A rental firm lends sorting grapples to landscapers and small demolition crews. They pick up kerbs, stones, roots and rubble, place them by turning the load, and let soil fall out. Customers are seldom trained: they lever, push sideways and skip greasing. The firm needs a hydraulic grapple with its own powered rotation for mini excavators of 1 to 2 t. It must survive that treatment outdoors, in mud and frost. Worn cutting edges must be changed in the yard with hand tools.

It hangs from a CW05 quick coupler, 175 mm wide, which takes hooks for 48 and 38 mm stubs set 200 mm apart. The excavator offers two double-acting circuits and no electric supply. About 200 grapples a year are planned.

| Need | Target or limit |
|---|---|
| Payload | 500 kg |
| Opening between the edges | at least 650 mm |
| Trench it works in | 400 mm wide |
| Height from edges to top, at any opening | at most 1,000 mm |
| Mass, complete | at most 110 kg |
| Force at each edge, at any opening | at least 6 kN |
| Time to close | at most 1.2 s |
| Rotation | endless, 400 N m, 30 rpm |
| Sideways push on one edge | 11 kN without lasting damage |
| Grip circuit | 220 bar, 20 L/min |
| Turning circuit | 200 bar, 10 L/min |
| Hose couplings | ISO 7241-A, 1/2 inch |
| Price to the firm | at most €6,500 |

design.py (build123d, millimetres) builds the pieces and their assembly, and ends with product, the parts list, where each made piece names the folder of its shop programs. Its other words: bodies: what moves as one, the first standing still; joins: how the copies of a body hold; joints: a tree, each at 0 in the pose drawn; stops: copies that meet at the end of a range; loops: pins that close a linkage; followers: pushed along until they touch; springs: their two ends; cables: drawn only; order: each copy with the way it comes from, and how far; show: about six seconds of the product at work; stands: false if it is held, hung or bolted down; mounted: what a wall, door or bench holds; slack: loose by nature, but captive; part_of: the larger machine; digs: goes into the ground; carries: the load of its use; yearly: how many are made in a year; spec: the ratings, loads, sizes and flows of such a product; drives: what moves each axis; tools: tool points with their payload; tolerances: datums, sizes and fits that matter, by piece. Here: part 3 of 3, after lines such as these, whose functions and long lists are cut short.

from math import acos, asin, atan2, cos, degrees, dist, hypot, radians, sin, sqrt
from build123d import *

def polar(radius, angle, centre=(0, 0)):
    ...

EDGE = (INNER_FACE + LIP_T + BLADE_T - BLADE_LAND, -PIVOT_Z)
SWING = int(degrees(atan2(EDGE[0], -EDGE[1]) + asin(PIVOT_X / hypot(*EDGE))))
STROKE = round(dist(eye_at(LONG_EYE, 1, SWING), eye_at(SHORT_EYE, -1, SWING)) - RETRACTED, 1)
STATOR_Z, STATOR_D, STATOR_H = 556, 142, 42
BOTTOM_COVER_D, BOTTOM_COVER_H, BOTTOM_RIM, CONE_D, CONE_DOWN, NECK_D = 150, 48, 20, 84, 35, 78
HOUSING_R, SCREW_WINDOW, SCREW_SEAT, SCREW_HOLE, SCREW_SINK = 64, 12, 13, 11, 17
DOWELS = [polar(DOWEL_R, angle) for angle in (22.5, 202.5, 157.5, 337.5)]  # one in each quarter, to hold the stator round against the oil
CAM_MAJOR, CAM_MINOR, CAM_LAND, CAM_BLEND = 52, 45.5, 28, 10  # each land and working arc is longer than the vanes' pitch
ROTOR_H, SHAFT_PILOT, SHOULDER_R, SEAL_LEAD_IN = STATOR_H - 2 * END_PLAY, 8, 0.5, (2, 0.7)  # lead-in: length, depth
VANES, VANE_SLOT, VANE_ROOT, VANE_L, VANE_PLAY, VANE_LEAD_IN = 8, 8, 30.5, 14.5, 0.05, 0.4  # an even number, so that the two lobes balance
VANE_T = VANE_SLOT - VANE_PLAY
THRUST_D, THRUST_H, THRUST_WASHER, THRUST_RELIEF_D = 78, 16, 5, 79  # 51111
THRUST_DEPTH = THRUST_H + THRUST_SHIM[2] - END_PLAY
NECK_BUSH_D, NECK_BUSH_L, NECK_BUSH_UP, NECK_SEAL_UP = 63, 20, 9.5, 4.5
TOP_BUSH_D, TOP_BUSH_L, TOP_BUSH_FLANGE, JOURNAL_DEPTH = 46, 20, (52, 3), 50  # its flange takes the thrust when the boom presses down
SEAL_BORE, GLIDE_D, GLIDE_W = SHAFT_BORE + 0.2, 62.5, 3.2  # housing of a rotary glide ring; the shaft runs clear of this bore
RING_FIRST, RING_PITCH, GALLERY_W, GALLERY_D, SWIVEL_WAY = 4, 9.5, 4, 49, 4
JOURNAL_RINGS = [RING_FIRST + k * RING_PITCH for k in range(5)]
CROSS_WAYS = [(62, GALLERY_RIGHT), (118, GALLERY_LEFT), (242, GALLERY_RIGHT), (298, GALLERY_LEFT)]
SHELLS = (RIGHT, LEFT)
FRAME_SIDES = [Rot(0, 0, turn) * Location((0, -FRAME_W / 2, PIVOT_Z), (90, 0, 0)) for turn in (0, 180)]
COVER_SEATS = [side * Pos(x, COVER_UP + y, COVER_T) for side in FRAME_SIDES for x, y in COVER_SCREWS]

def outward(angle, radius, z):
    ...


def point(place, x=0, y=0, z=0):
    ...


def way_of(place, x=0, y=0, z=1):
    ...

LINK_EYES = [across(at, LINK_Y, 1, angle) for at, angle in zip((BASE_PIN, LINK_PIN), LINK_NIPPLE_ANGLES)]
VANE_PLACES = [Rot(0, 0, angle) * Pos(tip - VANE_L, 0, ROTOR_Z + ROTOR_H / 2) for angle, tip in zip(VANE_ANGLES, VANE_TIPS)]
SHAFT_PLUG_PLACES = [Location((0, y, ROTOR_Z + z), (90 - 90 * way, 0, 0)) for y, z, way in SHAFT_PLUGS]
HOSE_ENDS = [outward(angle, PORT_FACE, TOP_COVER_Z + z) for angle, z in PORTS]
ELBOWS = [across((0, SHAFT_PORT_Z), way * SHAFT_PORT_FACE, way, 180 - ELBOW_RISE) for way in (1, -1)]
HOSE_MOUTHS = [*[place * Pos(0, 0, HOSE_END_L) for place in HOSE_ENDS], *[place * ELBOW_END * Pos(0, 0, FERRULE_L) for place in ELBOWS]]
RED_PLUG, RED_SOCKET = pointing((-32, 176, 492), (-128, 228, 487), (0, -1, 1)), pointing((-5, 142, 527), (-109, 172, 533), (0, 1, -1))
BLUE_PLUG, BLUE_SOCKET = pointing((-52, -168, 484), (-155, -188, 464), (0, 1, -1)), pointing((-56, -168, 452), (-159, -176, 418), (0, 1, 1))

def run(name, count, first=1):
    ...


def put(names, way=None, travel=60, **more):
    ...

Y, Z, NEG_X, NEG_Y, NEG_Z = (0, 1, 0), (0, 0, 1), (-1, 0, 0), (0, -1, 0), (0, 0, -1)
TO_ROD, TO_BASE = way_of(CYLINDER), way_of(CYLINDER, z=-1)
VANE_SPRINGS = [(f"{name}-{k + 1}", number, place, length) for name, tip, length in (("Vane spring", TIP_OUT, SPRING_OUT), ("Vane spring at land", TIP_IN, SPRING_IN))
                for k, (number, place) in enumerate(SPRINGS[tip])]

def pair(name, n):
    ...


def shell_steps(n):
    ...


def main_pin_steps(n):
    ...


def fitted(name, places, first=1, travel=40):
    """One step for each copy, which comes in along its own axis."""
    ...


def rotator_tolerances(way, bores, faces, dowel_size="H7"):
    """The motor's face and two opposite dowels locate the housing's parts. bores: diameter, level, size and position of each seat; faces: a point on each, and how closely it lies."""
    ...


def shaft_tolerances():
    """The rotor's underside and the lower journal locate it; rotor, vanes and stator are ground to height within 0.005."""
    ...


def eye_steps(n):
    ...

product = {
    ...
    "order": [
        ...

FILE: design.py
        {"group": "rod", "steps": [
            put("Piston rod-1"), put("Cylinder eye-2", TO_ROD), *eye_steps(2), put("@gland", TO_BASE, 220),
            put("Stud seal-1", TO_BASE), put("Piston-1", TO_BASE), put("Piston seal-1", TO_BASE), put("Guide band-1", in_place="wound")]},
        {"group": "link", "steps": [
            put("Link bar-1"), put(run("Link eye", 2), Y), put(run("Link bush", 2), Y), *fitted("Grease nipple", [eye * outward(0, 0, 0) for eye in LINK_EYES], 7)]},
        {"group": "right shell", "steps": [
            *shell_steps(1), put("@link", NEG_X, 120), put("@barrel", Z, 150), put(pair("Shim", 3), Z), put("Upper pin-1", NEG_Y, 170), put("Pin washer-1", Y, 30), put("Pin nut-1", Y, 30)]},
        {"group": "left shell", "steps": [
            *shell_steps(2), put("@rod", Z, 150), put(pair("Shim", 4), Z), put("Rod pin-1", NEG_Y, 180), put("Pin washer-2", Y, 30), put("Pin nut-2", Y, 30)]},
        # The springs stand in their wells. A band clamp holds the vanes flush with the rotor, as for piston rings, and the stator pushes it off
        {"group": "rotor", "steps": [
            put("Rotor shaft-1"), *fitted("Shaft plug", SHAFT_PLUG_PLACES), *[put(name, way_of(place), 30) for name, _, place, _ in VANE_SPRINGS],
            *[put(f"Vane-{k + 1}", way_of(place, 1, 0, 0), 30) for k, place in enumerate(VANE_PLACES)],
            put("Stator ring-1", Z, 120), put(run("Dowel", len(DOWELS)), Z, 70), put("Top shim-1", Z)]},
        {"group": "top cover", "steps": [
            put("Rotator top cover-1"), put("Top bush-1", NEG_Z, 80), *fitted("Gallery plug", [outward(angle, 0, 0) for angle, _ in CROSS_WAYS]),
            *[put(copy, NEG_Z) for copy in reversed(run("Journal seal", len(JOURNAL_RINGS)))], put("Stator ring seal-2", NEG_Z)]},
        {"group": "rotator", "steps": [
            put("Rotator bottom cover-1"), put("Shaft seal-1", Z), put("Neck bush-1", Z), put("Bearing shim-1", Z), put(["Thrust bearing race-1", "Thrust bearing washer-1"], Z), put("Stator ring seal-1", Z),
            put("@rotor", Z, 130), put("@top cover", Z, 80), put(run("Housing screw", 8), NEG_Z, 100), put("Dirt seal-1", NEG_Z, 80), put("Output flange-1", NEG_Z),
            put("Wedge-1", Y, 130), put("Wedge washer-1", NEG_Y), put("Wedge nut-1", NEG_Y), put("Clamp screw-1", NEG_Y, 100)]},
        {"group": "head", "steps": [put("Head plate-1"), put("Head web-1", Z), put(run("Hook plate", 2), Z, 80)]},
        put("@frame"), put("@right shell", path=[[60, 0, 30], [20, 0, 21], [360, 0, 0]]), *main_pin_steps(1),
        # A fitter closes and tests the cylinder on the bench, and pushes the rod's pin in with the shells swung shut.
        put("@left shell", TO_ROD, 260), *main_pin_steps(2), put("Link pin-1", Y, 160), put("Pin washer-3", NEG_Y, 180), put("Pin nut-3", NEG_Y, 180),
        # Banjos, hose ends and couplings come crimped on their hoses, and are listed singly
        put("Banjo hose end-1", path=[[0, 0, 13], [200, 0, 0]]), put("Banjo hose end-2", path=[[0, 0, 13], [-150, 0, 0]]),
        put("@rotator", Z), put(run("Flange washer", 4), Z, 200), put(run("Flange screw", 4), Z, 240), *fitted("Elbow hose end", ELBOWS), *fitted("Hose end", HOSE_ENDS),
        put("@head", Z), put(run("Head washer", 4), Z), put(run("Head screw", 4), Z),
        *fitted("Cover", FRAME_SIDES), *fitted("Cover washer", COVER_SEATS), *fitted("Cover screw with thread lock", COVER_SEATS), put("Type plate-1", NEG_Y),
        put(run("Coupling plug", 2) + run("Coupling socket", 2), NEG_X, 30),
        *fitted("Red dust cap", (RED_PLUG, RED_SOCKET)), *fitted("Blue dust cap", (BLUE_PLUG, BLUE_SOCKET)),
    ],
    "show": [
        {"move": {"grip": STROKE}, "seconds": 1.5},
        {"move": {"rotation": 90}, "seconds": 1.5},
        {"move": {"grip": 0}, "seconds": 1.5},
        {"move": {"rotation": 0}, "seconds": 1.5},
    ],
    "stands": False,
    "mounted": run("Hook plate", 2),
    "part_of": "mini excavator",
    "digs": run("Blade", 2),
    "carries": [{"on": run("Blade", 2), "newtons": 5000}],
    "spec": {
        "grams": 82000,
        "loads": [{"in": "Cylinder barrel-1", "bar": 220}, {"joint": "rotation", "newton_metres": 450},
                  *[{"on": f"Blade-{n + 1}", "newtons": 11000, "way": way_of(shell, 1, 0, 0), "at": point(shell, *EDGE)} for n, shell in enumerate(SHELLS)]],
        "work": [{"drive": "grip", "by": "fluid", "out": "right shell", "travel": SWING, "newtons": 2300000, "rated": 52000}],  # on each shell, at the closed end, where it is least
        "flows": [{"of": "hydraulic oil", "bar": 220, "in": point(HOSE_MOUTHS[inlet], z=-3), "out": point(HOSE_MOUTHS[outlet], z=-3), "bore": 3.5} for inlet, outlet in ((1, 4), (2, 5))],
    },
    "tolerances": {
        "Rotator top cover": rotator_tolerances(1, [(TOP_BUSH_D, JOURNAL_DEPTH + 8, "H7", 0.02), (SEAL_BORE, RING_FIRST + 2, "H8", 0.04)], [([VANE_ROOT + 5, 0, 0], 0.005)]),
        "Stator ring": rotator_tolerances(1, [(2 * CAM_MINOR, STATOR_H / 2, "H7", 0.03)], [([*polar(HOUSING_R, 67.5), STATOR_H], 0.005)], [0, 0.02]),
        "Rotator bottom cover": rotator_tolerances(-1, [(NECK_BUSH_D, -THRUST_DEPTH - 10, "H7", 0.02), (THRUST_D, -THRUST_DEPTH + 3, "H8", 0.04), (SEAL_BORE, NECK_BUSH_UP - BOTTOM_COVER_H - 1, "H8", 0.04)],
                                                   [([CAM_MINOR, 0, 0], 0.005)]),
        "Rotor shaft": shaft_tolerances(),
        "Vane": {"general": "ISO 2768-fH", "datums": [[VANE_L / 2, -VANE_T / 2, 0], [VANE_L / 2, 0, -ROTOR_H / 2]],
                 "features": [{"at": [VANE_L / 2, VANE_T / 2, 0], "place": 0.005, "ra": 0.4}, {"at": [VANE_L / 2, 0, ROTOR_H / 2], "place": 0.005, "ra": 0.4}]},
    },
}
